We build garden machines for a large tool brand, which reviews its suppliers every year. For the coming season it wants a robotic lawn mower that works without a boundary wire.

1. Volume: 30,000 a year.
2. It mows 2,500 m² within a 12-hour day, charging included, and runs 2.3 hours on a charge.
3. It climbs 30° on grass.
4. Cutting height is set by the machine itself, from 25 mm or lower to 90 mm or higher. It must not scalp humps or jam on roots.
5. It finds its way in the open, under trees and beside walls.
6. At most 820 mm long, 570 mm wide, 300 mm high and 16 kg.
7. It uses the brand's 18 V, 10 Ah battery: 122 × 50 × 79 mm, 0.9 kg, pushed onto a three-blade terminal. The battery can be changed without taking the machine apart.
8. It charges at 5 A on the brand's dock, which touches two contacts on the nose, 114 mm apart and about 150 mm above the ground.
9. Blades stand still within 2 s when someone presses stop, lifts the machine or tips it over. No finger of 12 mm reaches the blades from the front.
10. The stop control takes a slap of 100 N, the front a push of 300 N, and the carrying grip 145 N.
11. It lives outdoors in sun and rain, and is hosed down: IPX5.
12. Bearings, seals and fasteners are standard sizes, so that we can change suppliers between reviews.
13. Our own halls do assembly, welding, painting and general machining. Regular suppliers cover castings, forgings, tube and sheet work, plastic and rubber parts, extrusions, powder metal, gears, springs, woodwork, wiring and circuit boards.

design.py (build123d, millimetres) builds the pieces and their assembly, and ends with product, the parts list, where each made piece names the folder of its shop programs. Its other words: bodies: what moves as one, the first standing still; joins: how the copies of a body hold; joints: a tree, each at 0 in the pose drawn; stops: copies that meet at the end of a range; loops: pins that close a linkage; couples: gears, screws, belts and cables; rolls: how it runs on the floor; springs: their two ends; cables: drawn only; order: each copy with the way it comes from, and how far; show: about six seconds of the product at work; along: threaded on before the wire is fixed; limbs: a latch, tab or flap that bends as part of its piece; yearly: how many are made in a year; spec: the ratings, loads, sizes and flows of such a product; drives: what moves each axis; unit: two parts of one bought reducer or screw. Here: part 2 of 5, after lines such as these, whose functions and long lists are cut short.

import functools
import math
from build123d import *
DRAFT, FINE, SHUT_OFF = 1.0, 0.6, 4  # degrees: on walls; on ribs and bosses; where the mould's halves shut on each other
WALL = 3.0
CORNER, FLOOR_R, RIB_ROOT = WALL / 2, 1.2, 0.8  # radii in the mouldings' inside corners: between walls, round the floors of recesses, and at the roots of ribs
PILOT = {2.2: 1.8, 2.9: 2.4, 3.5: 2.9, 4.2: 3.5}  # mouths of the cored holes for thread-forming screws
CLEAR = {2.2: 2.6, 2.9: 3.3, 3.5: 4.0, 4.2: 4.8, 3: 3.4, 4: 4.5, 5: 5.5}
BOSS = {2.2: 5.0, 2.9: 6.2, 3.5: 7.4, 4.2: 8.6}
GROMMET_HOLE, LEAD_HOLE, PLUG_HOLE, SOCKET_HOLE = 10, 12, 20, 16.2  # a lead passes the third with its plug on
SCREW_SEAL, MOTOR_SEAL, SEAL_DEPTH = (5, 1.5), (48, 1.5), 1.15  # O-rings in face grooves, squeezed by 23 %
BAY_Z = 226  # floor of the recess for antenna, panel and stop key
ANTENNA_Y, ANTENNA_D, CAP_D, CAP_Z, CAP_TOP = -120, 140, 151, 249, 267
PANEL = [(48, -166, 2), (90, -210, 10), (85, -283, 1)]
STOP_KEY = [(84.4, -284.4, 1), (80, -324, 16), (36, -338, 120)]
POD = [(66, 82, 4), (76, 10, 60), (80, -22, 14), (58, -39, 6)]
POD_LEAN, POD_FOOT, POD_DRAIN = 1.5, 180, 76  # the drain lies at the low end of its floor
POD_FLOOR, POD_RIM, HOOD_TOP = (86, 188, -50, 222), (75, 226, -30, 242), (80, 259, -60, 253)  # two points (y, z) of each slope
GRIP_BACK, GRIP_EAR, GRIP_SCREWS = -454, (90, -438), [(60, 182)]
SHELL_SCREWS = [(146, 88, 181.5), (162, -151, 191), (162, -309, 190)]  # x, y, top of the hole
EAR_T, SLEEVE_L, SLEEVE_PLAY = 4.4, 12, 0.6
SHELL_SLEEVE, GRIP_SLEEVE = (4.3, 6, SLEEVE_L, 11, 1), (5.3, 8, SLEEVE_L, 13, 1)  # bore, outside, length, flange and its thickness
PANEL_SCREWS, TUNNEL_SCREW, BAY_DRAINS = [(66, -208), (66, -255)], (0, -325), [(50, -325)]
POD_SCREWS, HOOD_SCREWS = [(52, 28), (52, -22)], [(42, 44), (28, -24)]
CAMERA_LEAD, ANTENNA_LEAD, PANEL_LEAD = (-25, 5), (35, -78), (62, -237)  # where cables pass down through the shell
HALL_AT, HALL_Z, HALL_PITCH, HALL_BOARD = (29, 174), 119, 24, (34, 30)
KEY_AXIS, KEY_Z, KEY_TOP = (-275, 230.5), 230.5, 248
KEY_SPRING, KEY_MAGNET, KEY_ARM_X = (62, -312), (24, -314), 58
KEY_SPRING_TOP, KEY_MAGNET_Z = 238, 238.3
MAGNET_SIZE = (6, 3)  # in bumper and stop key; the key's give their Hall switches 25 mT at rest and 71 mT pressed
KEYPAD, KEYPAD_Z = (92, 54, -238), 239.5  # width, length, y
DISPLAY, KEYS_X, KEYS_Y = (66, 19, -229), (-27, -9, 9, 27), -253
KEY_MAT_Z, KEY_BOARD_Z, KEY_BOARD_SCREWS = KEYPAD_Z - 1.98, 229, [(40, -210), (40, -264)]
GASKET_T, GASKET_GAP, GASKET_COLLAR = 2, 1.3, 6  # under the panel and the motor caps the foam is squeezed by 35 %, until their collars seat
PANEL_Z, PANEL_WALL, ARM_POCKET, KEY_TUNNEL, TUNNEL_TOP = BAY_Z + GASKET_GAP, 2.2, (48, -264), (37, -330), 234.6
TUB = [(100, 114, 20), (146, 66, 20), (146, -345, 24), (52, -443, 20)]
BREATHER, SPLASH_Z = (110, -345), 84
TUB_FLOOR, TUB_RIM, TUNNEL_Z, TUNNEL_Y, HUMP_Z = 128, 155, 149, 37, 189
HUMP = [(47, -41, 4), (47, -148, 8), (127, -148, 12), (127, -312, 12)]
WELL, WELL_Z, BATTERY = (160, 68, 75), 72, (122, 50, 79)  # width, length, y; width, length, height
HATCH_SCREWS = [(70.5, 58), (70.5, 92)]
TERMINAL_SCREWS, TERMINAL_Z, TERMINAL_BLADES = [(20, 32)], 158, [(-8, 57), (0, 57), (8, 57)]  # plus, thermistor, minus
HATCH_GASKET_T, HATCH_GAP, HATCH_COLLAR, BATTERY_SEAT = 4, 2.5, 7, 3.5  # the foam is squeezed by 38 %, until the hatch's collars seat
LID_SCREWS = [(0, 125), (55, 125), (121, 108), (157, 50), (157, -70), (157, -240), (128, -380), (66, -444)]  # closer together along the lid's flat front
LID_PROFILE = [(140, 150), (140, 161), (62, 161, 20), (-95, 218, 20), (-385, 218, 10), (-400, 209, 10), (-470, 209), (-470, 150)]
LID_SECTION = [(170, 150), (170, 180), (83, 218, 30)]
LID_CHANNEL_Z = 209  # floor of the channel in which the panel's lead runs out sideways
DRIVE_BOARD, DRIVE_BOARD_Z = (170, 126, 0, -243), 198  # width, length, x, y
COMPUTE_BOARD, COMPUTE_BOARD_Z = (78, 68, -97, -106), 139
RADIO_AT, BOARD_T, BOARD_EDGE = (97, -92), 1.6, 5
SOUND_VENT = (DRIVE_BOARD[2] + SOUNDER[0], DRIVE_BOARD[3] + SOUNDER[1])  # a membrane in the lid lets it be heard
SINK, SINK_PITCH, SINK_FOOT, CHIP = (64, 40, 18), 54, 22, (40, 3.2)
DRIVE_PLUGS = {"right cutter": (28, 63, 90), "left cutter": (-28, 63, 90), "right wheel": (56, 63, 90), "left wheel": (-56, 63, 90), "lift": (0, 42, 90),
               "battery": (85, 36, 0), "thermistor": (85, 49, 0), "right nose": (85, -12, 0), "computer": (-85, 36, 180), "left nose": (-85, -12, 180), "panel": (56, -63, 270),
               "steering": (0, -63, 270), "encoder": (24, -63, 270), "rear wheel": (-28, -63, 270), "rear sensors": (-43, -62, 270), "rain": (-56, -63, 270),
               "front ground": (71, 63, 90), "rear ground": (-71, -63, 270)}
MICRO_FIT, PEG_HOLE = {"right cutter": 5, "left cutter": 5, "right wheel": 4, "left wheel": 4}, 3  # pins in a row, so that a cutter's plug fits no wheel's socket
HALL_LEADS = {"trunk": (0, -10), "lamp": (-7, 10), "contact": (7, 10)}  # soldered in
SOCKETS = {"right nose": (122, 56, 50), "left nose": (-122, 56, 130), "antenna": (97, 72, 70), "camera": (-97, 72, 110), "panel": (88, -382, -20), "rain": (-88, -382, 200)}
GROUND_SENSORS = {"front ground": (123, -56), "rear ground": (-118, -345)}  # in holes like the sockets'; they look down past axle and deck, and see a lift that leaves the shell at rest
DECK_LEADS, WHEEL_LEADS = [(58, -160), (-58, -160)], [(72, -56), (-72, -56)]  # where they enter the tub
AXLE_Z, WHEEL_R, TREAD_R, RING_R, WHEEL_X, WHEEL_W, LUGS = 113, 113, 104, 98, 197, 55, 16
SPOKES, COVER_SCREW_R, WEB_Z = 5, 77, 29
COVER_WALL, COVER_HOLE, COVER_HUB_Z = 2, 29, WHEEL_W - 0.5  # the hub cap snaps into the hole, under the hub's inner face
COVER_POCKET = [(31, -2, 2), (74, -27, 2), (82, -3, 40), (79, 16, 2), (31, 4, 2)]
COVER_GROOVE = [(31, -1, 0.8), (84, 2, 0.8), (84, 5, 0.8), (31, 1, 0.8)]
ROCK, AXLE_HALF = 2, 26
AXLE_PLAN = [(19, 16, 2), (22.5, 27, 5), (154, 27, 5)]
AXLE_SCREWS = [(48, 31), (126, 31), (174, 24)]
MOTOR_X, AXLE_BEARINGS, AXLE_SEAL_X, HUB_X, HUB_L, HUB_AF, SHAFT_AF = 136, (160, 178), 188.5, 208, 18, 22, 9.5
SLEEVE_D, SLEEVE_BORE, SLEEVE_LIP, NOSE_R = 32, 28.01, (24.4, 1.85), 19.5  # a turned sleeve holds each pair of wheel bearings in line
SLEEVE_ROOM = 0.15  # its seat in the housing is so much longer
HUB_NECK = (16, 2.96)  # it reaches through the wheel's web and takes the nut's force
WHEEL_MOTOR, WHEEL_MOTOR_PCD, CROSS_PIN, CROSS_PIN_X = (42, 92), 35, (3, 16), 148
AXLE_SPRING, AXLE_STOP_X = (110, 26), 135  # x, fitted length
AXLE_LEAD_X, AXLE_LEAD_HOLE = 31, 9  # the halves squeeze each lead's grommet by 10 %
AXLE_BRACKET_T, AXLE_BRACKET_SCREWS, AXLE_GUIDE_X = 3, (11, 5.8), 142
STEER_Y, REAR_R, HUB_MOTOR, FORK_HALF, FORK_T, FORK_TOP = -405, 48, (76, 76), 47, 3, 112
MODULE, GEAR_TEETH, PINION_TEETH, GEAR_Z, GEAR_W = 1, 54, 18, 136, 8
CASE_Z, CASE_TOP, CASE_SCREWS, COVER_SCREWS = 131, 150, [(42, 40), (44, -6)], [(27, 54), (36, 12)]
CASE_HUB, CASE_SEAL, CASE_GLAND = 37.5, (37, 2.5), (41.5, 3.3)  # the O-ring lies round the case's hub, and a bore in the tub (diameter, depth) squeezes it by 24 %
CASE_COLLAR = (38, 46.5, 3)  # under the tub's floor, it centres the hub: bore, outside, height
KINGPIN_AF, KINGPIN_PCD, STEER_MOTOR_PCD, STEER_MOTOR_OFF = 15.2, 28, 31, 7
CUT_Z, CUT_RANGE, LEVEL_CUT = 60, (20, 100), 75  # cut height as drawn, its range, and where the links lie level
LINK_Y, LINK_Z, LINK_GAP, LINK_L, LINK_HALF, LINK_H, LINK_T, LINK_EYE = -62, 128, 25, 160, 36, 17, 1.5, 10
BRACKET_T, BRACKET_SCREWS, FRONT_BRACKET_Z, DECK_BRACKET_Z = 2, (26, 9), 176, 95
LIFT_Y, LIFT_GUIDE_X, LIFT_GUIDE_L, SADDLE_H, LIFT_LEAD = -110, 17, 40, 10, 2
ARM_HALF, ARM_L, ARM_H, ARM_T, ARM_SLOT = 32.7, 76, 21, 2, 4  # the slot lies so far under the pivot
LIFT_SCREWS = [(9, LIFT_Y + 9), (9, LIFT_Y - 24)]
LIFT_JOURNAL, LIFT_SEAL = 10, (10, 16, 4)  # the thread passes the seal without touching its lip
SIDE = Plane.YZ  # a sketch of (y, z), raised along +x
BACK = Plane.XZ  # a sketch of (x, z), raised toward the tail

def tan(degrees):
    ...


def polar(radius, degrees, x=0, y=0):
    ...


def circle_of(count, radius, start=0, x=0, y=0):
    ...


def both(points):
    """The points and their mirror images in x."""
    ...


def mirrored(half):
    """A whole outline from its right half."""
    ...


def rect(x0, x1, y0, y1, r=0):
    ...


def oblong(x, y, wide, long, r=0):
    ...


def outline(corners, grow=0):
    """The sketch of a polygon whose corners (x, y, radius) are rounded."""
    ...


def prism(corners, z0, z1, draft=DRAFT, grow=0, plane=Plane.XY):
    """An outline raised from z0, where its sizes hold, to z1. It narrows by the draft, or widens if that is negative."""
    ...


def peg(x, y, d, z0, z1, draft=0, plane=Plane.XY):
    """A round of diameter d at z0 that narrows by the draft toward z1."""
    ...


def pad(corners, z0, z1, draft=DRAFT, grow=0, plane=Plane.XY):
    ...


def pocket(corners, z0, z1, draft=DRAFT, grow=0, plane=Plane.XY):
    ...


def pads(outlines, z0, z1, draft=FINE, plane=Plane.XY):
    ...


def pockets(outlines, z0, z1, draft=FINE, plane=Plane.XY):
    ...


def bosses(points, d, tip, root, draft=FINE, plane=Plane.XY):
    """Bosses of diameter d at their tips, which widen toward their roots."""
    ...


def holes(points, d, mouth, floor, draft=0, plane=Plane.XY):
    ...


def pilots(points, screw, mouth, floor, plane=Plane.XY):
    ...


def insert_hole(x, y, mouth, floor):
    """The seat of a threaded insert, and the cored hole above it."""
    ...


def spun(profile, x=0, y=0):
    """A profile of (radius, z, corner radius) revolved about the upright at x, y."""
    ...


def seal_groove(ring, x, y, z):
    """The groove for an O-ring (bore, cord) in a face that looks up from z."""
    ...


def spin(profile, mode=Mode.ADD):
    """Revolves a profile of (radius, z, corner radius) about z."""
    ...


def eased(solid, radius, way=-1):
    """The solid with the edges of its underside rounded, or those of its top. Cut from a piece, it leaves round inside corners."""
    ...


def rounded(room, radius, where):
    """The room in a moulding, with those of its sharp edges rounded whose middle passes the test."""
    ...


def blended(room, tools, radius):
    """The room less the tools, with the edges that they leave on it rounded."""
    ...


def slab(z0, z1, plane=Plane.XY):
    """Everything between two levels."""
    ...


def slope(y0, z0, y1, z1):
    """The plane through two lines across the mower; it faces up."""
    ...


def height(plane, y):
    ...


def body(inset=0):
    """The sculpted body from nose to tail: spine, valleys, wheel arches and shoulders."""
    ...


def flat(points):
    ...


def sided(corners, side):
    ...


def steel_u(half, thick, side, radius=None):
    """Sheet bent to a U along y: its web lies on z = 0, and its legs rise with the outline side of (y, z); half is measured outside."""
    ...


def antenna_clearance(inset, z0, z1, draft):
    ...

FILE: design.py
def panel_body(inset):
    """Its outside, or the rooms in it: the sealed chamber, and the pockets that walls part from it."""
    (wide, long, y), (half, end), rim, radius = KEYPAD, KEY_TUNNEL, PANEL_Z - inset / 3, PANEL_WALL / 2
    dish = eased(prism(oblong(0, y, wide, long, 6), KEYPAD_Z - inset * 0.9, 260, -10, inset), radius + inset if inset else 0)
    tunnel = eased(prism(rect(-half, half, end, KEY_AXIS[0], 4), rim, TUNNEL_TOP - inset * 0.9, FINE, -inset), radius, 1)
    plan = [(x, y, r if r > inset else 0) for x, y, r in mirrored(PANEL)]
    block = prism(plan, rim, 260, FINE, -inset) - antenna_clearance(inset, BAY_Z - 2, 261, -FINE)
    if not inset:
        return (block & body()) - dish + tunnel
    walls = [big - small for big, small in zip(arm_pockets(2, -FINE, z1=265), arm_pockets(0, FINE, z1=265))]
    rooms = [rounded(room, radius + 0.2, lambda at: rim + 1 < at.Z < 259) for room in block.cut(*walls).solids()]
    return Part() + [rounded(room & body(inset), radius, lambda at: at.Z > rim + 1) for room in rooms] - dish + tunnel


def arm_pockets(grow, draft, z0=BAY_Z, z1=260):
    """The stop key's arms turn in them, outside the sealed chamber."""
    x, y = ARM_POCKET
    return [prism(rect(side * x, side * 110, -300, y, 1), z0, z1, draft, grow) for side in (1, -1)]


def panel_notches(grow=0):
    """The stop key's arms and trunnions slide in through them."""
    return [prism(rect(side * (ARM_POCKET[0] + 1), side * (KEY_ARM_X + 11), -290, -279), KEY_Z + 4 + grow, BAY_Z - 1, -SHUT_OFF, grow) for side in (1, -1)]


def make_panel():
    wide, long, y = DISPLAY
    seat = KEY_BOARD_Z + BOARD_T
    with BuildPart() as panel:
        add(panel_body(0))
        inside = [peg(a, b, BOSS[3.5], PANEL_Z, 250, -FINE) for a, b in both(PANEL_SCREWS)] + [peg(a, b, BOSS[2.2], seat, 250, -FINE) for a, b in both(KEY_BOARD_SCREWS)] + [peg(*TUNNEL_SCREW, BOSS[2.9], PANEL_Z, 250, -FINE)]
        inside += [prism(oblong(side * (KEY_ARM_X + 7), KEY_AXIS[0], 2, 12), KEY_AXIS[1] + 2.7, 250, -FINE) for side in (1, -1)]  # ribs over the stop key's trunnions
        add(panel_body(PANEL_WALL).cut(*inside), mode=Mode.SUBTRACT)
        add(panel_notches(), mode=Mode.SUBTRACT)
        bosses(both(PANEL_SCREWS), GASKET_COLLAR, BAY_Z, PANEL_Z)
        bosses([TUNNEL_SCREW], GASKET_COLLAR - 1, BAY_Z, PANEL_Z)
        pocket(oblong(0, y, wide, long, 2), KEYPAD_Z - 1, KEYPAD_Z + 1, 0)
        pocket(oblong(0, y, wide - 4, long - 4, 1), KEYPAD_Z - 3, KEYPAD_Z, 0)
        holes([(x, KEYS_Y) for x in KEYS_X], 10.6, KEYPAD_Z - 3, KEYPAD_Z + 1)
        pilots(both(PANEL_SCREWS), 3.5, BAY_Z, BAY_Z + 10.7)
        pilots([TUNNEL_SCREW], 2.9, BAY_Z, BAY_Z + 7.1)
        pilots(both(KEY_BOARD_SCREWS), 2.2, seat, seat + 6.5)
    return panel.part


def make_panel_gasket():
    half, end = KEY_TUNNEL
    with BuildPart() as gasket:
        pad(mirrored(PANEL), 0, GASKET_T, 0, -FLOOR_R / 2)  # clear of the radius round the bay's floor
        pad(rect(-half, half, end, KEY_AXIS[0], 4), 0, GASKET_T, 0)
        add([antenna_clearance(0, 0, GASKET_T, 0), *arm_pockets(0, 0, 0, GASKET_T)], mode=Mode.SUBTRACT)
        pocket(mirrored([(ARM_POCKET[0] - 5, -198, 2), (ARM_POCKET[0] - 5, PANEL[-1][1] + 5, 2), (half - 5, PANEL[-1][1] + 5, 2), (half - 5, end + 11, 2)]), 0, GASKET_T, 0)
        holes(both(PANEL_SCREWS), GASKET_COLLAR + 0.2, 0, GASKET_T)
        holes([TUNNEL_SCREW], GASKET_COLLAR - 0.8, 0, GASKET_T)
        holes([PANEL_LEAD], PLUG_HOLE + 4.5, 0, GASKET_T)
    return gasket.part


def make_display_window():
    with BuildPart() as window:
        pad(oblong(0, 0, DISPLAY[0] - 0.4, DISPLAY[1] - 0.4, 2), 0, 1, 0)
    return window.part


def make_display():
    with BuildPart() as display:
        pad(oblong(0, 0, DISPLAY[0] + 2, DISPLAY[1] + 3), 0, 5.5, 0)
    return display.part


def make_key_mat():
    """Four silicone keys on one web; its rim stands on the key board, and the panel squeezes the bead above it to a seal."""
    keys, foot = [(x, 0) for x in KEYS_X], KEY_BOARD_Z + BOARD_T - KEY_MAT_Z
    with BuildPart() as mat:
        pad(oblong(0, 0, 70, 15, 3), foot, 0)
        pocket(oblong(0, 0, 70, 15, 3), foot, -1.2, DRAFT, -1.5)
        add(prism(oblong(0, 0, 70, 15, 3), 0, 0.8, 10, -0.2) - prism(oblong(0, 0, 70, 15, 3), 0, 0.8, -10, -1.6))
        bosses(keys, 9.8, 2.6, 0, 2)
        bosses(keys, 4, foot + 5.25, -1, 2)
    return mat.part


def key_body(inset):
    plan = prism(mirrored([(x, y, r if r > inset else 0) for x, y, r in STOP_KEY]), KEY_Z - inset, 260, 5, -inset - inset * tan(5))
    across = mirrored([(100, 220), (100, 235), (58, 244, 30), (47, KEY_TOP - 0.5, 14), (0, KEY_TOP + 1, 400)])
    along = [(-270, 220), (-270, 228), (-290, KEY_TOP + 2), (-326, KEY_TOP - 1, 14), (-346, 237), (-346, 220)]
    shapes = [plan & prism(across, 260, 360, 0, -inset, BACK), plan & prism(along, -110, 110, 0, -inset, SIDE)]
    first, second = (rounded(shape, radius, lambda at: at.Z > KEY_Z) if inset else shape for shape, radius in zip(shapes, (FLOOR_R, RIB_ROOT)))
    return first & second


def key_notch(grow=0):
    """It passes over the panel's tunnel."""
    return prism(rect(-KEY_TUNNEL[0] - 2, KEY_TUNNEL[0] + 2, -292, -282), TUNNEL_TOP + 1.4 + grow, KEY_Z - 1, -SHUT_OFF, grow)


def make_stop_key():
    (y, z), (d, high) = KEY_AXIS, MAGNET_SIZE
    with BuildPart() as key:
        add(key_body(0))
        inside = [peg(a, b, d + 3.4, KEY_MAGNET_Z, 260, -FINE) for a, b in both([KEY_MAGNET])] + [peg(a, b, 4.4, KEY_SPRING_TOP - 2.5, 260, -FINE) for a, b in both([KEY_SPRING])] + [peg(a, b, 8, KEY_SPRING_TOP, 260, -FINE) for a, b in both([KEY_SPRING])]
        inside += [prism(oblong(x, -290, 1.4, 16), z, 260, -FINE) for x, _ in both([(KEY_ARM_X - 6.5, 0), (KEY_ARM_X + 0.5, 0)])]  # ribs that carry the arms on into the key
        add(key_body(2.2).cut(*inside), mode=Mode.SUBTRACT)
        add(key_notch(), mode=Mode.SUBTRACT)
        for side in (1, -1):
            arm = rect(side * (KEY_ARM_X - 8), side * (KEY_ARM_X + 2), STOP_KEY[0][1] - 1.5, y + 10)
            add([prism(arm, z, z + 2.5), prism(arm, z, z - 2), peg(y, z, 5, side * KEY_ARM_X, side * (KEY_ARM_X + 10), 0, SIDE)])
        holes(both([KEY_MAGNET]), d + 0.05, KEY_MAGNET_Z, KEY_MAGNET_Z + high)
        holes(both([KEY_MAGNET]), d - 1, KEY_MAGNET_Z, KEY_TOP - 3, DRAFT)
        holes(both([KEY_SPRING]), 2.2, KEY_SPRING_TOP - 2.5, KEY_SPRING_TOP + 2.6, DRAFT)
    return key.part


# ---------------------------------------------------------------- camera pod

FACE = Plane((0, POD[0][1], POD_FOOT), x_dir=(-1, 0, 0), z_dir=(0, 1, -tan(POD_LEAN)))  # the pod's front, seen from ahead
BEZEL = [(64, 11, 3), (67, 46, 8), (43, 69, 6)]
WINDOW = [(56, 20, 9), (54, 42, 14), (38, 61, 8)]
HOOD_CHEEK = [(75.8, 70), (66.3, 120), (90, 120), (90, 70)]  # the side walls' front ends lean on the inside, where the mould shuts
POD_THREAD = (11.5, 9)  # M4: depths of hole and thread
BEZEL_SCREWS, CAMERA_SCREWS, CAMERA_AT = [(58.5, 16.5)], [(22, 64.5)], 40


def pod_body(inset):
    return prism(mirrored(POD), POD_FOOT, 262, -POD_LEAN, -inset) & slab(inset, 200, slope(*POD_FLOOR))


def hood_seat(y):
    return height(slope(*POD_RIM), y) - 3


def camera_opening(grow=0):
    return prism(rect(-50, 50, POD[0][1] - 6, POD[0][1] + 10), POD_FOOT + 19 - grow, 250, -SHUT_OFF, grow)


def pod_casting():
    floor = slope(*POD_FLOOR)
    (x0, y0, _), (x1, y1, _) = POD[:2]
    with BuildPart() as base:
        add(pod_body(0))
        fins = [oblong(side * (x0 + (x1 - x0) * (y0 - y) / (y0 - y1)), y, 4.4, 2, 0.5) for y in range(74, 8, -6) for side in (1, -1)]
        add((Compound([prism(fin, POD_FOOT, 245, -FINE) for fin in fins]) & slab(4, 200, floor)).solids())
        inside = [peg(x, y, 13, hood_seat(y), POD_FOOT, -POD_LEAN) for x, y in both(HOOD_SCREWS)] + [peg(x, y, 8, height(floor, y) + 15, POD_FOOT, -POD_LEAN) for x, y in both(POD_SCREWS)]
        inside += [prism(rect(side * 53, side * 66, y0 - 5, y0), POD_FOOT + 23, POD_FOOT, -POD_LEAN) for side in (1, -1)]
        add(pod_body(2.4).cut(*inside), mode=Mode.SUBTRACT)
        add(slab(0, 100, slope(*POD_RIM)), mode=Mode.SUBTRACT)
        add(camera_opening(), mode=Mode.SUBTRACT)
        for x, y in both(HOOD_SCREWS):
            holes([(x, y)], 8.4, hood_seat(y) - 2.5, POD_FOOT, -POD_LEAN)
            holes([(x, y)], CLEAR[3.5], hood_seat(y) - 3, hood_seat(y))
        for x, y in both(POD_SCREWS):
            holes([(x, y)], 2.55, height(floor, y) + 11, POD_FOOT, -FINE)  # cored, then drilled and tapped
        holes([CAMERA_LEAD], LEAD_HOLE, POD_FOOT, 220, POD_LEAN)
        holes([(0, POD_DRAIN)], 5, POD_FOOT, 196, POD_LEAN)
    return base.part


def make_pod_base():
    with BuildPart() as base:
        add(pod_casting())
        holes(both(BEZEL_SCREWS), 3, 1, -8, 0, FACE)
        for x, y in both(POD_SCREWS):
            holes([(x, y)], 4, POD_FOOT, height(slope(*POD_FLOOR), y) + POD_THREAD[1])
            holes([(x, y)], 3.3, POD_FOOT, height(slope(*POD_FLOOR), y) + POD_THREAD[0])
    return base.part


def hood_body(inset):
    front, side = Vector(73.5, 84), Vector(82.5, 8)
    front += (front - side).normalized() * 9 * inset  # the room inside runs out at the front, along the side walls
    plan = mirrored([(52, 94 + 9 * inset), (front.X, front.Y), (side.X, side.Y), (85.5, -26), (54, -62)])
    shoulder = Plane((48, 88, 256), z_dir=Vector(29, -118, -2).cross(Vector(27, -10, -24)))
    planes = [slope(*HOOD_TOP), slope(*HOOD_TOP[:2], 94, 253), shoulder, Plane((-48, 88, 256), z_dir=(-shoulder.z_dir.X, shoulder.z_dir.Y, shoulder.z_dir.Z))]
    facets = prism(plan, 205, 270, DRAFT, -inset).cut(*(slab(-inset, 200, plane) for plane in planes)).solid()
    smooth = facets.fillet(6 - 1.4 * inset, [edge for edge in facets.edges() if edge.center().Z > 206])
    below, antenna = slab(-100, -2.5 - inset, slope(*POD_RIM)), peg(0, ANTENNA_Y, CAP_D + 1 + 2 * inset, 225, 270, -DRAFT)
    if not inset:
        return smooth.cut(below, antenna)
    room = smooth.cut(below, *(prism(sided(HOOD_CHEEK, way), 220, 245, -SHUT_OFF, inset) for way in (1, -1)))
    return rounded(room - antenna, FLOOR_R, lambda at: at.Y < 0 and at.Z > height(slope(*POD_RIM), at.Y))


def make_hood():
    with BuildPart() as hood:
        add(hood_body(0))
        add(hood_body(2.2), mode=Mode.SUBTRACT)
        for x, y in both(HOOD_SCREWS):
            top = height(slope(*HOOD_TOP), y)
            bosses([(x, y)], BOSS[3.5], hood_seat(y), top - 1.5)
            fillet(hood.edges(Select.NEW), RIB_ROOT)
            pilots([(x, y)], 3.5, hood_seat(y), top - 2)
    return hood.part


def make_bezel():
    with BuildPart() as bezel:
        pad(mirrored(BEZEL), 0, 2.5)
        pad(mirrored(WINDOW), 2.5, 6, 8, 2.5)
        bosses(both(CAMERA_SCREWS), BOSS[2.2], -5, 0.5)
        pocket(mirrored(WINDOW), 2.5, 7, -2, -0.6)
        pocket(oblong(0, CAMERA_AT - 6, 80, 18, 7), -1, 3, 0)
        pocket(oblong(0, CAMERA_AT + 12, 26, 13, 3), -1, 3, 0)
        holes(both(BEZEL_SCREWS), CLEAR[3], -1, 3)
        holes(both(BEZEL_SCREWS), 6.4, 2.5, 7, -2)
        pilots(both(CAMERA_SCREWS), 2.2, -5, 1.3)
    return bezel.part


def make_camera_window():
    with BuildPart() as window:
        pad(mirrored(WINDOW), 0, 2, 0, -1.8)
    return window.part


def make_camera():
    """Two lenses 60 apart and a depth camera above them, on one rigid carrier."""
    with BuildPart() as camera:
        pad(mirrored([(44, CAMERA_AT - 17, 3), (44, CAMERA_AT + 4, 3), (20, CAMERA_AT + 19, 3)]), -22, -5, 0)
        pad(oblong(0, CAMERA_SCREWS[0][1] - 4.5, 52, 15, 2), -7, -5, 0)
        bosses(both([(30, CAMERA_AT - 6)]), 14, 1.5, -5, 0)
        pad(oblong(0, CAMERA_AT + 12, 22, 10, 2), -5, 1.5, 0)
        holes(both([(30, CAMERA_AT - 6)]) + both([(5, CAMERA_AT + 12)]), 7, 1.5, 0.5, 45)
        holes(both(CAMERA_SCREWS), CLEAR[2.2], -8, -4)
    return camera.part


# ---------------------------------------------------------------- chassis

def board_screws(board):
    wide, long, x, y = board
    return [(x + a * (wide / 2 - BOARD_EDGE), y + b * (long / 2 - BOARD_EDGE)) for a in (1, -1) for b in (1, -1)]


def four(x, y, middle=0):
    return both([(x, middle + y), (x, middle - y)])


def link_angle(cut):
    """How far the links slope down toward the deck at that cut height."""
    return math.degrees(math.asin((LEVEL_CUT - cut) / LINK_L))


def saddle_z(cut):
    """The centre of the saddle's pins, which run in the lift arm's slots."""
    angle = link_angle(cut)
    return LINK_Z + LINK_GAP - (LINK_Y - LIFT_Y) * tan(angle) - ARM_SLOT / math.cos(math.radians(angle))


LINK_ANGLE = link_angle(CUT_Z)
DECK_PIVOT = polar(LINK_L, 180 + LINK_ANGLE, LINK_Y, LINK_Z)
SADDLE_Z = saddle_z(CUT_Z) + 3 - SADDLE_H
LIFT_RANGE = [saddle_z(cut) - saddle_z(CUT_Z) for cut in CUT_RANGE]
GUIDE_Z = SADDLE_Z + LIFT_RANGE[0] + LIFT_GUIDE_L
SPRING_TOP = AXLE_Z + AXLE_HALF + AXLE_SPRING[1]
BRACKET_PEGS = both([(BRACKET_SCREWS[0], 0)])
RADIO_SCREWS = [(RADIO_AT[0] + way * 12, RADIO_AT[1] + way * 24) for way in (1, -1)]
STEERING_SCREWS = [(x, STEER_Y + y) for x, y in both(CASE_SCREWS)]


def tub_body(inset):
    """The tub as a solid up to its rim: the battery well below, and the axle tunnel and the room for the deck cut from it."""
    wide, long, y = WELL
    tunnel = prism([(-TUNNEL_Y - 1, TUB_FLOOR - 10), (TUNNEL_Y + 1, TUB_FLOOR - 10), (TUNNEL_Y, TUNNEL_Z, 3), (-TUNNEL_Y, TUNNEL_Z, 3)], -200, 200, 0, inset, SIDE)
    solid = prism(mirrored(TUB), TUB_RIM + inset, TUB_FLOOR + inset, 1.5, -inset) + prism(oblong(0, y + 0.5, wide, long - 1, 8), TUB_FLOOR + 4, WELL_Z + inset, FINE, -inset)
    return solid.cut(tunnel, *tub_humps(inset))


def tub_humps(grow):
    return [prism(mirrored(HUMP), HUMP_Z + grow, TUB_FLOOR - 5, -DRAFT, grow), *(peg(x, 0, 19 + 2 * grow, SPRING_TOP + grow, TUNNEL_Z - 2, -2) for x in (AXLE_SPRING[0], -AXLE_SPRING[0]))]


def ear(x, y, wide):
    """The outline of a lug that reaches from the tub's rim out to a screw."""
    at = Vector(x, y)
    root = outline(mirrored(TUB), 4).outer_wire().closest_points(at)[0]
    way = (at - root).normalized() * (wide / 2)
    across = Vector(-way.Y, way.X)
    return [(p.X, p.Y, r) for p, r in ((root + across * 1.5, 0), (root - across * 1.5, 0), (at + way - across, wide * 0.45), (at + way + across, wide * 0.45))]


def case_gland():
    """The way of the steering case's hub through the tub's floor: a lead-in, the O-ring's bore, and the collar's."""
    (d, deep), (bore, _, high) = CASE_GLAND, CASE_COLLAR
    r, step, end = d / 2, CASE_Z - deep, TUB_FLOOR - high
    return spun([(0, end), (bore / 2, end), (bore / 2, step - 0.5), (bore / 2 + 0.3, step), (r, step), (r, CASE_Z - 1), (r + 0.6, CASE_Z), (0, CASE_Z)], 0, STEER_Y)


def make_tub():
    roof, floor = HUMP_Z + WALL, TUB_FLOOR + WALL
    wide, long, _ = BATTERY
    with BuildPart() as tub:
        add(tub_body(0))
        add(tub_body(WALL), mode=Mode.SUBTRACT)
        add([(big - small) & slab(TUB_RIM - 2.5, 250) for big, small in zip(tub_humps(WALL), tub_humps(0))])
        add(prism(mirrored(TUB), TUB_RIM, TUB_RIM - EAR_T, DRAFT, 7) - prism(mirrored(TUB), TUB_RIM - 5, TUB_RIM + 1, 0, -1.5))  # the flange
        pads([ear(x, y, 10) for x, y in both(LID_SCREWS)] + [ear(x, y, 18) for x, y, *_ in both([*SHELL_SCREWS, GRIP_EAR])], TUB_RIM, TUB_RIM - EAR_T)
        add(prism(mirrored(TUB), TUB_RIM - 2.1, TUB_RIM + 1, 0, 3.9) - prism(mirrored(TUB), TUB_RIM - 3, TUB_RIM + 2, 0, 0.1), mode=Mode.SUBTRACT)  # groove that squeezes the sponge cord by 30 %
        # each row: points, screw, the boss's tip and root, the hole's mouth and floor
        rows = [(both(LID_SCREWS), 3.5, TUB_RIM - 13, TUB_RIM - 3, TUB_RIM, TUB_RIM - 11.5),
                (both(HATCH_SCREWS), 3.5, WELL_Z + 12.5, WELL_Z + 2, WELL_Z, WELL_Z + 10.5),
                (four(*AXLE_BRACKET_SCREWS), 4.2, TUNNEL_Z + 19.5, TUNNEL_Z + 2, TUNNEL_Z, TUNNEL_Z + 17.5),
                (four(*BRACKET_SCREWS, LINK_Y), 3.5, FRONT_BRACKET_Z, HUMP_Z + 1, FRONT_BRACKET_Z, HUMP_Z),
                (STEERING_SCREWS, 4.2, TUB_FLOOR - 10, TUB_FLOOR + 1, floor, TUB_FLOOR - 8),
                (both(TERMINAL_SCREWS), 2.9, TERMINAL_Z, TUNNEL_Z + 2, TERMINAL_Z, TUNNEL_Z + 1.4),
                (board_screws(DRIVE_BOARD), 2.9, DRIVE_BOARD_Z, roof - 1, DRIVE_BOARD_Z, HUMP_Z + 1.5),
                (board_screws(COMPUTE_BOARD) + RADIO_SCREWS, 2.9, COMPUTE_BOARD_Z, floor - 1, COMPUTE_BOARD_Z, floor)]
        added = [peg(x, y, BOSS[d], tip, root, -FINE) for points, d, tip, root, _, _ in rows for x, y in points]
        added += [peg(x, LIFT_Y, 10.5, GUIDE_Z, HUMP_Z + 1, -FINE) for x in (LIFT_GUIDE_X, -LIFT_GUIDE_X)] + [peg(0, LIFT_Y, LIFT_SEAL[1] + 3.4, HUMP_Z - 3, HUMP_Z + 1, -FINE)]
        added += [peg(x, LINK_Y, CLEAR[3.5] - 0.25, FRONT_BRACKET_Z - 3, HUMP_Z + 1, -FINE) for x, _ in BRACKET_PEGS]  # they place the links' bracket
        added += [peg(x, 0, 11, SPRING_TOP - 2.5, SPRING_TOP + 1, -10) for x in (AXLE_SPRING[0], -AXLE_SPRING[0])]
        added += [prism(oblong(x, WELL[2] + way * (long / 2 + 3.7), 1.6, 6.4), TUB_FLOOR - 8, WELL_Z + 2, -FINE, -0.2) for x in (-45, 0, 45) for way in (1, -1)]  # ribs that guide the battery
        added += [prism(oblong(side * (wide / 2 + 8.8), WELL[2], 16, 1.6), TUB_FLOOR - 8, WELL_Z + 2, -FINE, -0.2) for side in (1, -1)]
        # walls that keep cuttings off the wheels; the axle's ends rock between them, and lean on them when a wheel strikes something
        slot, hollow = AXLE_PLAN[-1][1] + 0.9, tub_body(WALL / 2)
        added += [prism(rect(x - 1, x + 1, y0, y1, 0.5), z, TUNNEL_Z + 1, -FINE) - hollow for x in (AXLE_GUIDE_X, -AXLE_GUIDE_X) for y0, y1, z in ((-103, -slot, SPLASH_Z), (slot, 56, AXLE_Z - 12))]
        # ribs that spread the load of the axle's bracket and of the links' bracket
        added += [prism(rect(x - 1, x + 1, -TUNNEL_Y - 2, y), z, TUNNEL_Z + 2, -FINE) for x in (AXLE_BRACKET_SCREWS[0], -AXLE_BRACKET_SCREWS[0]) for y, z in ((TUNNEL_Y + 1, TUNNEL_Z + 15), (22, TUNNEL_Z + 21))]
        added += [prism(rib, FRONT_BRACKET_Z + 0.6, HUMP_Z + 1, -FINE) for rib in (*(rect(x - 1, x + 1, -89, HUMP[0][1] + 0.5) for x in (BRACKET_SCREWS[0], -BRACKET_SCREWS[0])), oblong(0, -88, 2 * HUMP[0][0] + 1, 2))]
        added += [prism(oblong(x, -329, 1.8, 31), floor + 16, floor - 1, -FINE) for x in (-100, -60, 60, 100)]
        added += [peg(0, STEER_Y, CASE_COLLAR[1], TUB_FLOOR - CASE_COLLAR[2], TUB_FLOOR + 1, -FINE)]
        add(added)
        cuts = [peg(x, y, PILOT[d], mouth, end, FINE) for points, d, _, _, mouth, end in rows for x, y in points]
        cuts += [peg(x, y, sleeve[1] + SLEEVE_PLAY, TUB_RIM - 5, TUB_RIM + 1) for points, sleeve in ((SHELL_SCREWS, SHELL_SLEEVE), ([GRIP_EAR], GRIP_SLEEVE)) for x, y, *_ in both(points)]
        cuts += [peg(x, y, d, z - 1, z + WALL + 1) for points, d, z in ((flat([*SOCKETS.values(), *GROUND_SENSORS.values()]), SOCKET_HOLE, TUB_FLOOR), (DECK_LEADS, PLUG_HOLE, HUMP_Z), (WHEEL_LEADS, PLUG_HOLE, TUB_FLOOR),
                 (both(LIFT_SCREWS), CLEAR[3], HUMP_Z), ([(0, LIFT_Y)], LIFT_JOURNAL + 1.5, HUMP_Z), ([BREATHER], 6, TUB_FLOOR)) for x, y in points]
        cuts += [case_gland(), *(seal_groove(SCREW_SEAL, x, y, roof) for x, y in both(LIFT_SCREWS))]
        cuts += [peg(0, LIFT_Y, LIFT_SEAL[1] - 0.2, HUMP_Z - 3, HUMP_Z + 1), prism(oblong(0, WELL[2], wide + 2, long + 1.5, 4), WELL_Z - 1, WELL_Z + WALL, 0)]
        cuts += [hole for x in (LIFT_GUIDE_X, -LIFT_GUIDE_X) for hole in insert_hole(x, LIFT_Y, GUIDE_Z, HUMP_Z)]
        add(cuts, mode=Mode.SUBTRACT)
    return tub.part


def lid_body(inset):
    solid = prism(mirrored(TUB), TUB_RIM - inset, 230, 2, -inset) & prism(LID_PROFILE, -200, 200, 0, -inset, SIDE) & prism(mirrored(LID_SECTION), -200, 500, 0, -inset, BACK)
    x, y = PANEL_LEAD
    return solid - prism(rect(x - 7, 200, y - 6, y + 6, 4), LID_CHANNEL_Z - inset, 230, -DRAFT, inset)


def make_lid():
    with BuildPart() as lid:
        add(lid_body(0))
        pad(mirrored(TUB), TUB_RIM, TUB_RIM + WALL, DRAFT, 7)
        pads([ear(x, y, 10) for x, y in both(LID_SCREWS)], TUB_RIM, TUB_RIM + WALL)
        add(lid_body(WALL), mode=Mode.SUBTRACT)
        holes(both(LID_SCREWS), CLEAR[3.5], TUB_RIM - 1, TUB_RIM + 5)
        holes([SOUND_VENT], 6, 180, 230)
    return lid.part


def make_cord_seal():
    path = outline(mirrored(TUB), 2).outer_wire()
    with BuildPart() as seal:
        sweep(Plane(path @ 0, z_dir=path % 0) * Face(Wire.make_circle(1.5)), path)
    return seal.part


HATCH, HATCH_Z = oblong(0, 0, WELL[0] - 2, WELL[1] - 2, 7), WELL_Z - HATCH_GAP
HATCH_HOLES = [(x, y - WELL[2]) for x, y in both(HATCH_SCREWS)]


def make_hatch():
    """Its inner face lies on z = 0, against the gasket. The battery stands on its ribs, and the rim keeps it straight between the screws."""
    with BuildPart() as hatch:
        pad(HATCH, 0, -9)
        pocket(HATCH, -9, -WALL, DRAFT, -2.2)
        pads([oblong(x, 0, 1.8, 44) for x in (-50, -25, 0, 25, 50)], 0, BATTERY_SEAT)
        pads([oblong(0, y, WELL[0] - 5, 1.8) for y in (6, -6)], -2, -9)
        bosses(HATCH_HOLES, HATCH_COLLAR, HATCH_GAP, 0)
        holes(HATCH_HOLES, CLEAR[3.5], -4, HATCH_GAP)
    return hatch.part


def make_hatch_gasket():
    with BuildPart() as gasket:
        pad(HATCH, 0, HATCH_GASKET_T, 0)
        pocket(oblong(0, 0, BATTERY[0] + 3, BATTERY[1] + 3, 4), 0, HATCH_GASKET_T, 0)
        holes(HATCH_HOLES, HATCH_COLLAR + 0.2, 0, HATCH_GASKET_T)
    return gasket.part


def make_battery():
    wide, long, high = BATTERY
    with BuildPart() as pack:
        pad(oblong(0, 0, wide, long, 6), 0, high, 0)
        pocket(oblong(0, -long / 2, 26, 30), high - 16, high, 0)  # its contacts lie in the slots of this notch
        pockets([oblong(x, y - WELL[2], 0.8, 9) for x, y in TERMINAL_BLADES], high - 16, high - 25, 0)
    return pack.part

def make_battery_terminal():
    """It reaches over the pack's notch, and the pack plugs onto its three blades as it is pushed up into the well."""
    (x, y), = TERMINAL_SCREWS
    rear, floor = WELL[2] - BATTERY[1] / 2, HATCH_Z + BATTERY_SEAT + BATTERY[2] - 16
    with BuildPart() as terminal:
        pad(mirrored([(x + 4.5, rear - 2, 2), (x + 4.5, y - 4.5, 2), (x - 4.5, y - 4.5, 2), (x - 4.5, rear - 9.5, 1)]), TERMINAL_Z, TERMINAL_Z + 2.5, 0)
        pad(rect(-12, 12, rear - 7.5, rear - 2), floor + 1, TERMINAL_Z, 0)
        pad(rect(-12, 12, rear - 7.5, rear + 14), floor + 1, floor + 15, 0)
        pads([oblong(a, b, 0.8, 7) for a, b in TERMINAL_BLADES], floor + 1, floor - 8, 0)
        holes(both(TERMINAL_SCREWS), CLEAR[2.9], TERMINAL_Z, TERMINAL_Z + 2.5)
    return terminal.part


BATTERY_PAD = (100, 24, 8)


def make_foam(wide, long, thick):
    with BuildPart() as foam:
        pad(oblong(0, 0, wide, long, 2), 0, thick, 0)
    return foam.part


def make_board(wide, long, screws, d):
    with BuildPart() as board:
        pad(oblong(0, 0, wide, long, 2), 0, BOARD_T, 0)
        holes(screws, d, 0, BOARD_T)
    return board.part


def make_drive_board():
    with BuildPart() as board:
        add(make_board(*DRIVE_BOARD[:2], board_screws((*DRIVE_BOARD[:2], 0, 0)), 3.2))
        sockets = [(*DRIVE_PLUGS[name][:2], 1.5 * pins - 3.65) for name, pins in MICRO_FIT.items()]
        holes([(x + side * half, y - 4.75) for x, y, half in sockets for side in (1, -1)], PEG_HOLE, 0, BOARD_T)  # for the pegs of Micro-Fit 3.0 sockets
        x, y, _ = DRIVE_PLUGS["battery"]
        holes([(x - 16.5, y + side * 3.6) for side in (1, -1)], 2.7, 0, BOARD_T)  # for the pins of the XT60 socket
    return board.part


def make_compute_board():
    return make_board(*COMPUTE_BOARD[:2], board_screws((*COMPUTE_BOARD[:2], 0, 0)) + both([(SINK_PITCH / 2, 0)]), 3.2)


def make_hall_board():
    with BuildPart() as board:
        add(make_board(*HALL_BOARD, both([(HALL_PITCH / 2, 0)]), 3.2))
        holes([HALL_LEADS["contact"]], 1.7, 0, BOARD_T)  # for the wire of the charging contact
    return board.part


KEY_BOARD = mirrored([(44, -205, 2), (44, -269, 2), (33.5, -269, 1), (33.5, -320.5, 2)])


def make_key_board():
    with BuildPart() as board:
        pad(KEY_BOARD, 0, BOARD_T, 0)
        holes(both(KEY_BOARD_SCREWS), 2.4, 0, BOARD_T)
    return board.part


def make_processor():
    """A solder-down module: the vision processor with its memory, flash, clock and supplies under one lid."""
    return prism(oblong(0, 0, CHIP[0], CHIP[0]), 0, CHIP[1], 0)


def sink_section():
    """The outline of the extruded heat sink: two feet that take its screws, a base and nine fins."""
    wide, _, high = SINK
    under = CHIP[1] + 0.8
    fins = [point for x in range(20, -21, -5) for point in ((x + 0.9, under + 3), (x + 0.7, high), (x - 0.7, high), (x - 0.9, under + 3))]
    return [(SINK_FOOT, under), (SINK_FOOT, 0), (wide / 2, 0), (wide / 2, under + 3), *fins, (-wide / 2, under + 3), (-wide / 2, 0), (-SINK_FOOT, 0), (-SINK_FOOT, under)]


def make_heat_sink():
    with BuildPart() as sink:
        pad(sink_section(), -SINK[1] / 2, SINK[1] / 2, 0, 0, BACK)
        holes(both([(SINK_PITCH / 2, 0)]), 3, 0, 10)
    return sink.part


def make_radio():
    with BuildPart() as radio:
        pad(oblong(0, 0, 34, 56, 1), 0, BOARD_T, 0)
        pad(oblong(0, 0, 28, 34, 1), BOARD_T, 5, 0)
        holes([(x - RADIO_AT[0], y - RADIO_AT[1]) for x, y in RADIO_SCREWS], 3.2, 0, 6)
    return radio.part


# ---------------------------------------------------------------- front axle and wheels

def axle_body(inset):
    """One half of the housing, standing on its parting face."""
    plan = mirrored([*AXLE_PLAN, *[(x, -y, r) for x, y, r in reversed(AXLE_PLAN)]])
    return eased(prism(plan, -inset, AXLE_HALF - inset, DRAFT, -inset), WALL + CORNER - inset, 1)


def axle_noses():
    end = AXLE_SEAL_X + 7.5
    nose = SIDE * spun([(0, 145), (NOSE_R, 145), (NOSE_R, AXLE_SEAL_X + 1.5), (14.5, AXLE_SEAL_X + 3.5), (14.5, end - 0.5), (11, end), (0, end)])
    return [nose, nose.mirror(Plane.YZ)]


SLEEVE_END = AXLE_BEARINGS[1] + 8 + SLEEVE_LIP[1]


def axle_lead_holes(upper, grow=0):
    """Half of each lies in the rear wall of either half."""
    way = 1 if upper else -1
    return [peg(x, 0, AXLE_LEAD_HOLE + grow, way * 20, way * 100, 0, BACK) for x in (AXLE_LEAD_X, -AXLE_LEAD_X)]


def make_axle_half(upper):
    start, end, grip = AXLE_BEARINGS[0], SLEEVE_END + SLEEVE_ROOM, SLEEVE_D / 2 - 0.04  # the screws draw the halves tight on the sleeves, which so dowel them together
    seats = [(0, 150), (16.5, 150), (16.5, start - 2.8), (12.2, start - 2.6), (12.2, start), (grip, start), (grip, end), (10.9, end), (10.9, AXLE_SEAL_X + 9), (0, AXLE_SEAL_X + 9)]
    screws = [(x, side * y) for x, y in both(AXLE_SCREWS) for side in (1, -1)]
    with BuildPart() as half:
        add([axle_body(0), *axle_noses()])
        add(slab(-40, 0), mode=Mode.SUBTRACT)
        ribs = [prism(oblong(x, 0, 2.2, 60), -5, AXLE_HALF, -FINE, -0.1) for x in (60, 105, MOTOR_X - 1.4, MOTOR_X + 3.9)]
        rooms = [room for room in axle_body(WALL).cut(*ribs, prism(oblong(0, 0, 15.6, 60), -5, AXLE_HALF, -FINE)).solids() if room.center().X > 0]
        rooms = [room if MOTOR_X < room.center().X < MOTOR_X + MOTOR_PLATE_T else rounded(room, RIB_ROOT, lambda at: at.Z > 0) for room in rooms]  # the motor's plate fills its slot
        add([Rot(0, 0, turn) * room for room in rooms for turn in (0, 180)], mode=Mode.SUBTRACT)
        add(eased(prism(oblong(0, 0, 10.4, 2 * AXLE_PLAN[0][1] - 7, 2), 7.5, AXLE_HALF + 1, -FINE), CORNER), mode=Mode.SUBTRACT)  # cored down to the seat of the bushes
        # the motors lie free in their cradles, and follow the shafts
        bore = [SIDE * spun(seats), peg(0, 0, WHEEL_MOTOR[0] + 0.5, 50, MOTOR_X, 0, SIDE), peg(0, 0, 44, MOTOR_X + 1, MOTOR_X + 8, 0, SIDE)]
        add([*bore, *(b.mirror(Plane.YZ) for b in bore), peg(0, 0, 10, -30, 30, 0, BACK), *axle_lead_holes(upper)], mode=Mode.SUBTRACT)
        pads([oblong(x, y - math.copysign(0.7, y), 10, 10, 3) for x, y in screws], 0, 4)
        if upper:
            holes(screws, CLEAR[3.5], 0, 5)
            bosses(both([(AXLE_SPRING[0], 0)]), 11, AXLE_HALF + 2, AXLE_HALF - 1, 10)
            stop = TUNNEL_Z - AXLE_Z - (AXLE_STOP_X + 4) * tan(ROCK)
            pads([oblong(x, y, 8, 2.2, 0.5) for x in (AXLE_STOP_X, -AXLE_STOP_X) for y in (-9, 0, 9)], stop, AXLE_HALF - 1, -2)  # the ends of its rocking
        else:
            bosses(screws, BOSS[3.5], 12, 3)
            pads([oblong(x, y - math.copysign(2.9, y), 6, 5.6) for x, y in screws if abs(x) < AXLE_PLAN[-1][0]], 3, 11.5)  # tie the bosses to the wall
            pilots(screws, 3.5, 0, 10.5)
    return half.part


def d_shape(d, flats, count=1):
    """The sketch of a round with one flat, or with two opposite ones, so far across."""
    reach = flats / 2 if count == 2 else flats - d / 2
    return (Face(Wire.make_circle(d / 2)) & outline(rect(-reach if count == 2 else -d, reach, -d, d))).faces()[0]


def d_hole(d, flats, count, z0, z1):
    extrude(Pos(0, 0, z0) * d_shape(d, flats, count), z1 - z0, dir=(0, 0, 1), mode=Mode.SUBTRACT)


def make_wheel_motor():
    """Its face lies on z = 0, with the gearbox and the motor behind."""
    d, long = WHEEL_MOTOR
    with BuildPart() as motor:
        spin([(4, -12), (0, -12), (0, -long), (d / 2 - 1, -long), (d / 2, 1 - long), (d / 2, -52), (d / 2 - 0.5, -51), (d / 2, -50), (d / 2, 0), (11, 0), (11, 2), (4, 2)])
        holes(circle_of(4, WHEEL_MOTOR_PCD / 2, 45), 4, 0, -8)
    return motor.part


def make_motor_shaft(d, inside, out, flat=(0, 0), tapped=0, pinned=0):
    """flat: its depth and length; tapped: the thread in its end; pinned: the height of its cross hole."""
    with BuildPart() as shaft:
        spin([(0, -inside), (d / 2 - 0.01, -inside), (d / 2 - 0.01, out - 0.4), (d / 2 - 0.4, out), (0, out)])
        if flat[0]:
            pocket(rect(d / 2 - flat[0], d, -d, d), out - flat[1], out, 0)
        if tapped:
            holes([(0, 0)], tapped, out, out - 10)
        if pinned:
            holes([(0, pinned)], CROSS_PIN[0], -d, d, 0, SIDE)
    return shaft.part


MOTOR_PLATE, MOTOR_PLATE_T = oblong(0, 0, 46.8, 45.6, 3), 2.5


def make_motor_plate():
    with BuildPart() as plate:
        pad(MOTOR_PLATE, 0, MOTOR_PLATE_T, 0)
        holes([(0, 0)], 22.2, 0, MOTOR_PLATE_T)
        holes(circle_of(4, WHEEL_MOTOR_PCD / 2, 45), CLEAR[4], 0, MOTOR_PLATE_T)
    return plate.part


def make_bearing_sleeve():
    start, (lip, thick), r, bore = AXLE_BEARINGS[0], SLEEVE_LIP, SLEEVE_D / 2, SLEEVE_BORE / 2
    with BuildPart() as sleeve:
        spin([(bore + 0.5, start), (r - 0.3, start), (r, start + 0.3), (r, SLEEVE_END), (lip / 2, SLEEVE_END), (lip / 2, SLEEVE_END - thick), (bore, SLEEVE_END - thick), (bore, start + 0.5)])
    return sleeve.part


CIRCLIPS = {12: (11.5, 1.7), 15: (14.3, 2.2)}  # DIN 471 by shaft: the groove's diameter, and the ring's width


def circlip_groove(d, z):
    """(radius, z) of the groove for DIN 471."""
    root = CIRCLIPS[d][0] / 2
    return [(d / 2, z), (root, z), (root, z + 1.1), (d / 2, z + 1.1)]


CLIP_X, HUB_SEAT = AXLE_BEARINGS[1] + 8, HUB_X + HUB_L
CLIP_GROOVE = circlip_groove(12, CLIP_X)
FLATS_X, SHAFT_END = HUB_X - 0.5, HUB_SEAT + 16
# (radius, x) from the motor's end: coupling, shoulder, bearing seats, circlip groove, seal track (the bearings pass it freely), the hub's shoulder, M8
WHEEL_SHAFT = [(8.5, 141), (9, 141.5), (9, 157.5), (8, 158.5), (8, AXLE_BEARINGS[0]), (6, AXLE_BEARINGS[0]), *CLIP_GROOVE, (5.97, CLIP_X + 1.6),
               (5.97, HUB_SEAT - 0.4), (5.6, HUB_SEAT), (4, HUB_SEAT), (4, SHAFT_END - 0.9), (3.1, SHAFT_END)]
COUPLING_BORE, COUPLING_DEPTH = 8.02, 16


def make_wheel_shaft():
    start = WHEEL_SHAFT[0][1]
    with BuildPart() as shaft:
        spin([(0, start + COUPLING_DEPTH), (COUPLING_BORE / 2, start + COUPLING_DEPTH), (COUPLING_BORE / 2, start + 0.3), (COUPLING_BORE / 2 + 0.3, start), *WHEEL_SHAFT, (0, SHAFT_END)])
        pockets([rect(side * SHAFT_AF / 2, side * 9, -9, 9) for side in (1, -1)], FLATS_X, SHAFT_END, 0)
        holes([(0, CROSS_PIN_X)], CROSS_PIN[0], -10, 10, 0, SIDE)
    return shaft.part


def hexagon(flats, r=0):
    return [(*p, r) for p in circle_of(6, flats / math.sqrt(3))]


def make_wheel_hub():
    with BuildPart() as hub:
        pad(hexagon(HUB_AF, 1), 0, HUB_L, 0)
        bosses([(0, 0)], HUB_NECK[0], HUB_L + HUB_NECK[1], HUB_L, 0)
        d_hole(12.02, SHAFT_AF + 0.08, 2, 0, HUB_L)
        holes([(0, 0)], 8.4, HUB_L, HUB_L + HUB_NECK[1])
    return hub.part


COVER_SCREW_PLACES = circle_of(SPOKES, COVER_SCREW_R, -7)


def wheel_rim():
    """(radius, z) of the rim's outside, on which the tread is moulded."""
    return [(RING_R + 1, 1), (RING_R + 1.4, WEB_Z + 1.5), (RING_R - 0.2, WHEEL_W + 1)]


def make_wheel_body():
    hub, bore = HUB_X - WHEEL_X, HUB_NECK[0] / 2 + 0.1
    with BuildPart() as wheel:
        spin([(bore, WEB_Z), (RING_R - 2, WEB_Z), (RING_R - 1.6, 1), *wheel_rim(), (RING_R - 2.3, WHEEL_W + 1), (RING_R - 2.6, WEB_Z + WALL), (bore, WEB_Z + WALL)])
        pad(hexagon(HUB_AF + 7, 3), hub, WEB_Z, -FINE)
        add([Rot(0, 0, 11 + 36 * k) * prism(rect(13, RING_R - 1, -0.9, 0.9), hub + 2, WEB_Z, -FINE) for k in range(2 * SPOKES)])
        add(peg(0, 0, 104, hub + 6, WEB_Z, -FINE) - peg(0, 0, 100.4, hub + 6, WEB_Z, FINE))
        pocket(hexagon(HUB_AF + 0.1, 1), WEB_Z, hub, -0.5)
        holes(COVER_SCREW_PLACES, CLEAR[3.5], WEB_Z - 1, WEB_Z + 4)
    return wheel.part


def make_tread():
    middle, root = WHEEL_W / 2, TREAD_R - 4
    (r0, z0), (r1, z1), (r2, z2) = wheel_rim()
    with BuildPart() as tread:
        spin([(r0, z0), (TREAD_R - 1.5, z0, 2), (TREAD_R, z1), (TREAD_R - 1.5, WHEEL_W, 4), (r1 + (r2 - r1) * (WHEEL_W - z1) / (z2 - z1), WHEEL_W), (r1, z1)])
        row = [prism(oblong(0, z, 12.5, 11, 4.5), root, WHEEL_R, 12, 0, SIDE) for z in (9.5, WHEEL_W - 10)]
        # the ovals' flanks and hollows lean so far that they leave a mould of four slides
        oval = prism(oblong(0, middle, 19.6, 32, 9.4), root, WHEEL_R - 3, 23, 0, SIDE) - prism(oblong(0, middle, 8.6, 21, 4.1), WHEEL_R - 3, TREAD_R + 2.4, 46, 0, SIDE)
        add([Rot(0, 0, 360 * (k + 0.5) / LUGS) * lug for k in range(LUGS) for lug in row] + [Rot(0, 0, 360 * k / LUGS) * oval for k in range(LUGS)])
    return tread.part


def cover_dish(inset):
    """A dished face round a proud hub."""
    face, rim, r, radius = WHEEL_W - inset, WEB_Z + 4.5 - inset, RING_R - 2.9 - inset, COVER_WALL / 2
    hub = (23.1 - inset, COVER_HUB_Z, radius) if inset else (22.5, face + 3.5)
    profile = [(0, rim), (r, rim), (r - 0.3, face, radius), (r - 9, face + 0.5, 15 * inset), (25 - inset, face - 7, radius + inset), hub, (0, hub[1])]
    return spun(profile).rotate(Axis.Z, 90 / SPOKES if inset else 0)


def cover_hollows(inset):
    """Five deep pockets, and a groove in each spoke between them."""
    deep = eased(prism(COVER_POCKET, WEB_Z + 8 - inset, 70, -14, inset), COVER_WALL / 2 + inset)
    groove = eased(prism(COVER_GROOVE, WHEEL_W - 10 - inset, 70, -9, inset), 0.7 + inset)
    return [Rot(0, 0, 360 * (k + step) / SPOKES) * hollow for k in range(SPOKES) for step, hollow in ((0.5, deep), (0, groove))]


def make_wheel_cover():
    seat, face = WEB_Z + WALL, WHEEL_W + 3.5
    with BuildPart() as cover:
        add(cover_dish(0))
        add(cover_hollows(0), mode=Mode.SUBTRACT)
        room = blended(cover_dish(COVER_WALL), cover_hollows(COVER_WALL), COVER_WALL / 2)
        add(room.cut(*(peg(x, y, BOSS[3.5], seat, face, -FINE) for x, y in COVER_SCREW_PLACES)), mode=Mode.SUBTRACT)
        bosses(COVER_SCREW_PLACES, BOSS[3.5], seat, WEB_Z + 4.5)
        pilots(COVER_SCREW_PLACES, 3.5, seat, seat + 17)
        holes([(0, 0)], 34.4, face - 2, face + 1)
        holes([(0, 0)], COVER_HOLE, face - 5, face)
    return cover.part


CAP_FLAT = 16.5  # a flat on the rim leaves room for the gate's vestige


def make_hub_cap():
    """Its bead of 0.4 snaps behind the cover; z = 0 is its seat."""
    with BuildPart() as cap:
        spin([(0, 0.4), (12.9, 0), (13.1, -5.5), (14.2, -5.5), (14.9, -2.7), (14.9, -2.1), (14.4, -2.1), (14.4, 0), (17, 0), (16.9, 1.8, 0.8), (0, 2.4)])
        pocket(rect(15.7, 18, -2, 2), 0, 3, -2)  # a notch to pry it off
        pocket(rect(-6, 6, CAP_FLAT, 18), 0, 3, -2)
    return cap.part


def bracket_side(cheek, pins):
    """(y, z) of a cheek, which stands so far beyond the last pin."""
    return mirrored([(cheek + 6, -5), (cheek + 6, pins[-1] + cheek, cheek)])


def make_bracket(half, thick, cheek, pins, d, screws, screw):
    """A steel U; pins are the heights of its holes."""
    with BuildPart() as bracket:
        add(steel_u(half, thick, bracket_side(cheek, pins)))
        holes([(0, z) for z in pins], d + 0.1, -60, 60, 0, SIDE)
        holes(screws, CLEAR[screw], -1, thick + 1)
    return bracket.part


AXLE_BRACKET = (AXLE_PLAN[0][1] + 1.3 + AXLE_BRACKET_T, AXLE_BRACKET_T, 12, [TUNNEL_Z - AXLE_Z], 8, four(*AXLE_BRACKET_SCREWS[::-1]), 4.2)
LINK_BRACKET_HALF, LINK_CHEEK = LINK_HALF + 1.3 + BRACKET_T, 9
FRONT_BRACKET = (LINK_BRACKET_HALF, BRACKET_T, LINK_CHEEK, [FRONT_BRACKET_Z - LINK_Z - LINK_GAP, FRONT_BRACKET_Z - LINK_Z], 6, four(*BRACKET_SCREWS) + BRACKET_PEGS, 3.5)
DECK_BRACKET = (LINK_BRACKET_HALF, BRACKET_T, LINK_CHEEK, [LINK_Z - LEVEL_CUT + CUT_Z - DECK_BRACKET_Z + rise for rise in (0, LINK_GAP)], 6, four(*BRACKET_SCREWS), 3.5)


def pin_profile(d, grip):
    """(radius, z) of a headed pin whose head bears on z = 0; its E-clip lies just beyond the grip."""
    return [(0, -2), (d / 2 + 1.6, -2), (d / 2 + 2, -1.6), (d / 2 + 2, 0), (d / 2 - 0.03, 0), (d / 2 - 0.03, grip + 2.7), (d / 2 - 0.7, grip + 3.5), (0, grip + 3.5)]


def pin_groove(d, grip):
    """Diameter and both ends of the groove for DIN 6799."""
    return d - 1, grip + 0.15, grip + (0.9 if d < 8 else 1.1)


def make_pin(d, grip):
    root, z0, z1 = pin_groove(d, grip)
    with BuildPart() as pin:
        spin(pin_profile(d, grip))
        spin(rect(root / 2, d, z0, z1), Mode.SUBTRACT)
    return pin.part


# ---------------------------------------------------------------- steering and rear wheel (about the steering axis)

PINION_Y = MODULE * (GEAR_TEETH + PINION_TEETH) / 2
STEER_MOTOR_THREADS = circle_of(6, STEER_MOTOR_PCD / 2, 30, 0, STEER_MOTOR_OFF)
STEER_MOTOR_SCREWS = [(x, y + PINION_Y) for x, y in STEER_MOTOR_THREADS if abs(x) > 1]
STEER_SEAL_Z, LOWER_BEARING_Z, UPPER_BEARING_Z = 118, 125, CASE_TOP + 2
GEAR_HUB = (GEAR_Z - 1, GEAR_Z + GEAR_W + 4.5)
READER_SCREWS = both([(8, -21)])
UPPER_BEARING_TOP, WAVE_WASHER = UPPER_BEARING_Z + 5, (15.3, 18.3, 0.25, 1)  # bore, outside, thickness and fitted height: it takes up 0.4 either way in the mouldings
KINGPIN_GROOVE = circlip_groove(15, UPPER_BEARING_TOP + WAVE_WASHER[3] - 0.1)
# (radius, z) from below: flange, seal track, lower bearing and gear, upper bearing, circlip groove, encoder ring
KINGPIN = [(17.5, FORK_TOP), (18, FORK_TOP + 0.5), (18, FORK_TOP + 5), (10, FORK_TOP + 5), (10, LOWER_BEARING_Z - 0.5), (9.7, LOWER_BEARING_Z), (8.5, LOWER_BEARING_Z), (8.5, UPPER_BEARING_Z - 0.9), (8, UPPER_BEARING_Z - 0.4), (7.5, UPPER_BEARING_Z - 0.4),
           *KINGPIN_GROOVE, (7.5, UPPER_BEARING_Z + 15.5), (7, UPPER_BEARING_Z + 16)]
KINGPIN_BORE, FORK_SCREWS = 11, circle_of(4, KINGPIN_PCD / 2, 45)  # the hub motor's two slim plugs pass the bore


def make_kingpin():
    top, bore = KINGPIN[-1][1], KINGPIN_BORE / 2
    with BuildPart() as kingpin:
        spin([(bore, FORK_TOP), *KINGPIN, (bore, top)])
        pockets([rect(side * KINGPIN_AF / 2, side * 12, -12, 12) for side in (1, -1)], GEAR_HUB[0], top, 0)
        holes(FORK_SCREWS, 4, FORK_TOP, FORK_TOP + 5)
    return kingpin.part


FORK_DROP, FORK_BORE, AXLE_END = FORK_TOP - REAR_R, 12, FORK_HALF + 15
CLIP_AT, CLIP_HOLE, CABLE_Z = (26, 0), 4.8, FORK_TOP - 11  # where the hub motor's cable is held
FORK_LEG = mirrored([(18, -5), (18, 14, 20), (11, FORK_DROP + 9, 3), (4.1, FORK_DROP + 9, 1.5), (4.1, FORK_DROP - 5, 3)])


def make_fork():
    with BuildPart() as fork:
        add(steel_u(FORK_HALF + FORK_T, FORK_T, FORK_LEG))
        holes([(0, 0)], FORK_BORE, -1, 4)
        holes([CLIP_AT], CLIP_HOLE, -1, 4)
        holes(FORK_SCREWS, CLEAR[4], -1, 4)
    return fork.part


def make_cable_clip():
    """A push-in clip for a cable of 4 along x; its foot bears on z = 0, under a sheet of 3."""
    drop = FORK_TOP - FORK_T - CABLE_Z
    with BuildPart() as clip:
        pad(rect(-3.2, 3.2, -drop - 3, 0, 1.5), -3.5, 3.5, 0, 0, SIDE)
        spin([(0, -1), (CLIP_HOLE / 2, -1), (CLIP_HOLE / 2, FORK_T), (CLIP_HOLE / 2 + 0.4, FORK_T), (1.4, FORK_T + 2.5), (0, FORK_T + 2.5)])
        holes([(0, -drop)], 4.1, -4, 4, 0, SIDE)
        pocket(rect(-1.4, 1.4, -drop - 4, -drop), -4, 4, 0, 0, SIDE)
    return clip.part


def make_hub_motor_axle():
    """The stator inside the hub, and its M10 x 1 axle with flats 8 across."""
    d, wide = HUB_MOTOR
    half = [(5, AXLE_END), (5, FORK_HALF), (7.5, FORK_HALF), (7.5, wide / 2 - 5), (d / 2 - 6, wide / 2 - 5)]
    with BuildPart() as axle:
        spin([(0, half[0][1]), *half, *[(r, -z) for r, z in reversed(half)], (0, -half[0][1])])
        for way in (1, -1):
            pockets([rect(side * 4, side * 8, -8, 8) for side in (1, -1)], way * FORK_HALF, way * (AXLE_END + 1), 0)
    return axle.part


def make_hub_motor_shell():
    d, wide = HUB_MOTOR
    half = [(d / 2 - 5.5, wide / 2 - 4.9), (7.55, wide / 2 - 4.9), (7.55, wide / 2 + 3), (14, wide / 2 + 3), (17, wide / 2), (d / 2 - 1, wide / 2), (d / 2, wide / 2 - 1)]
    with BuildPart() as shell:
        spin([*half, *[(r, -z) for r, z in reversed(half)]])
    return shell.part
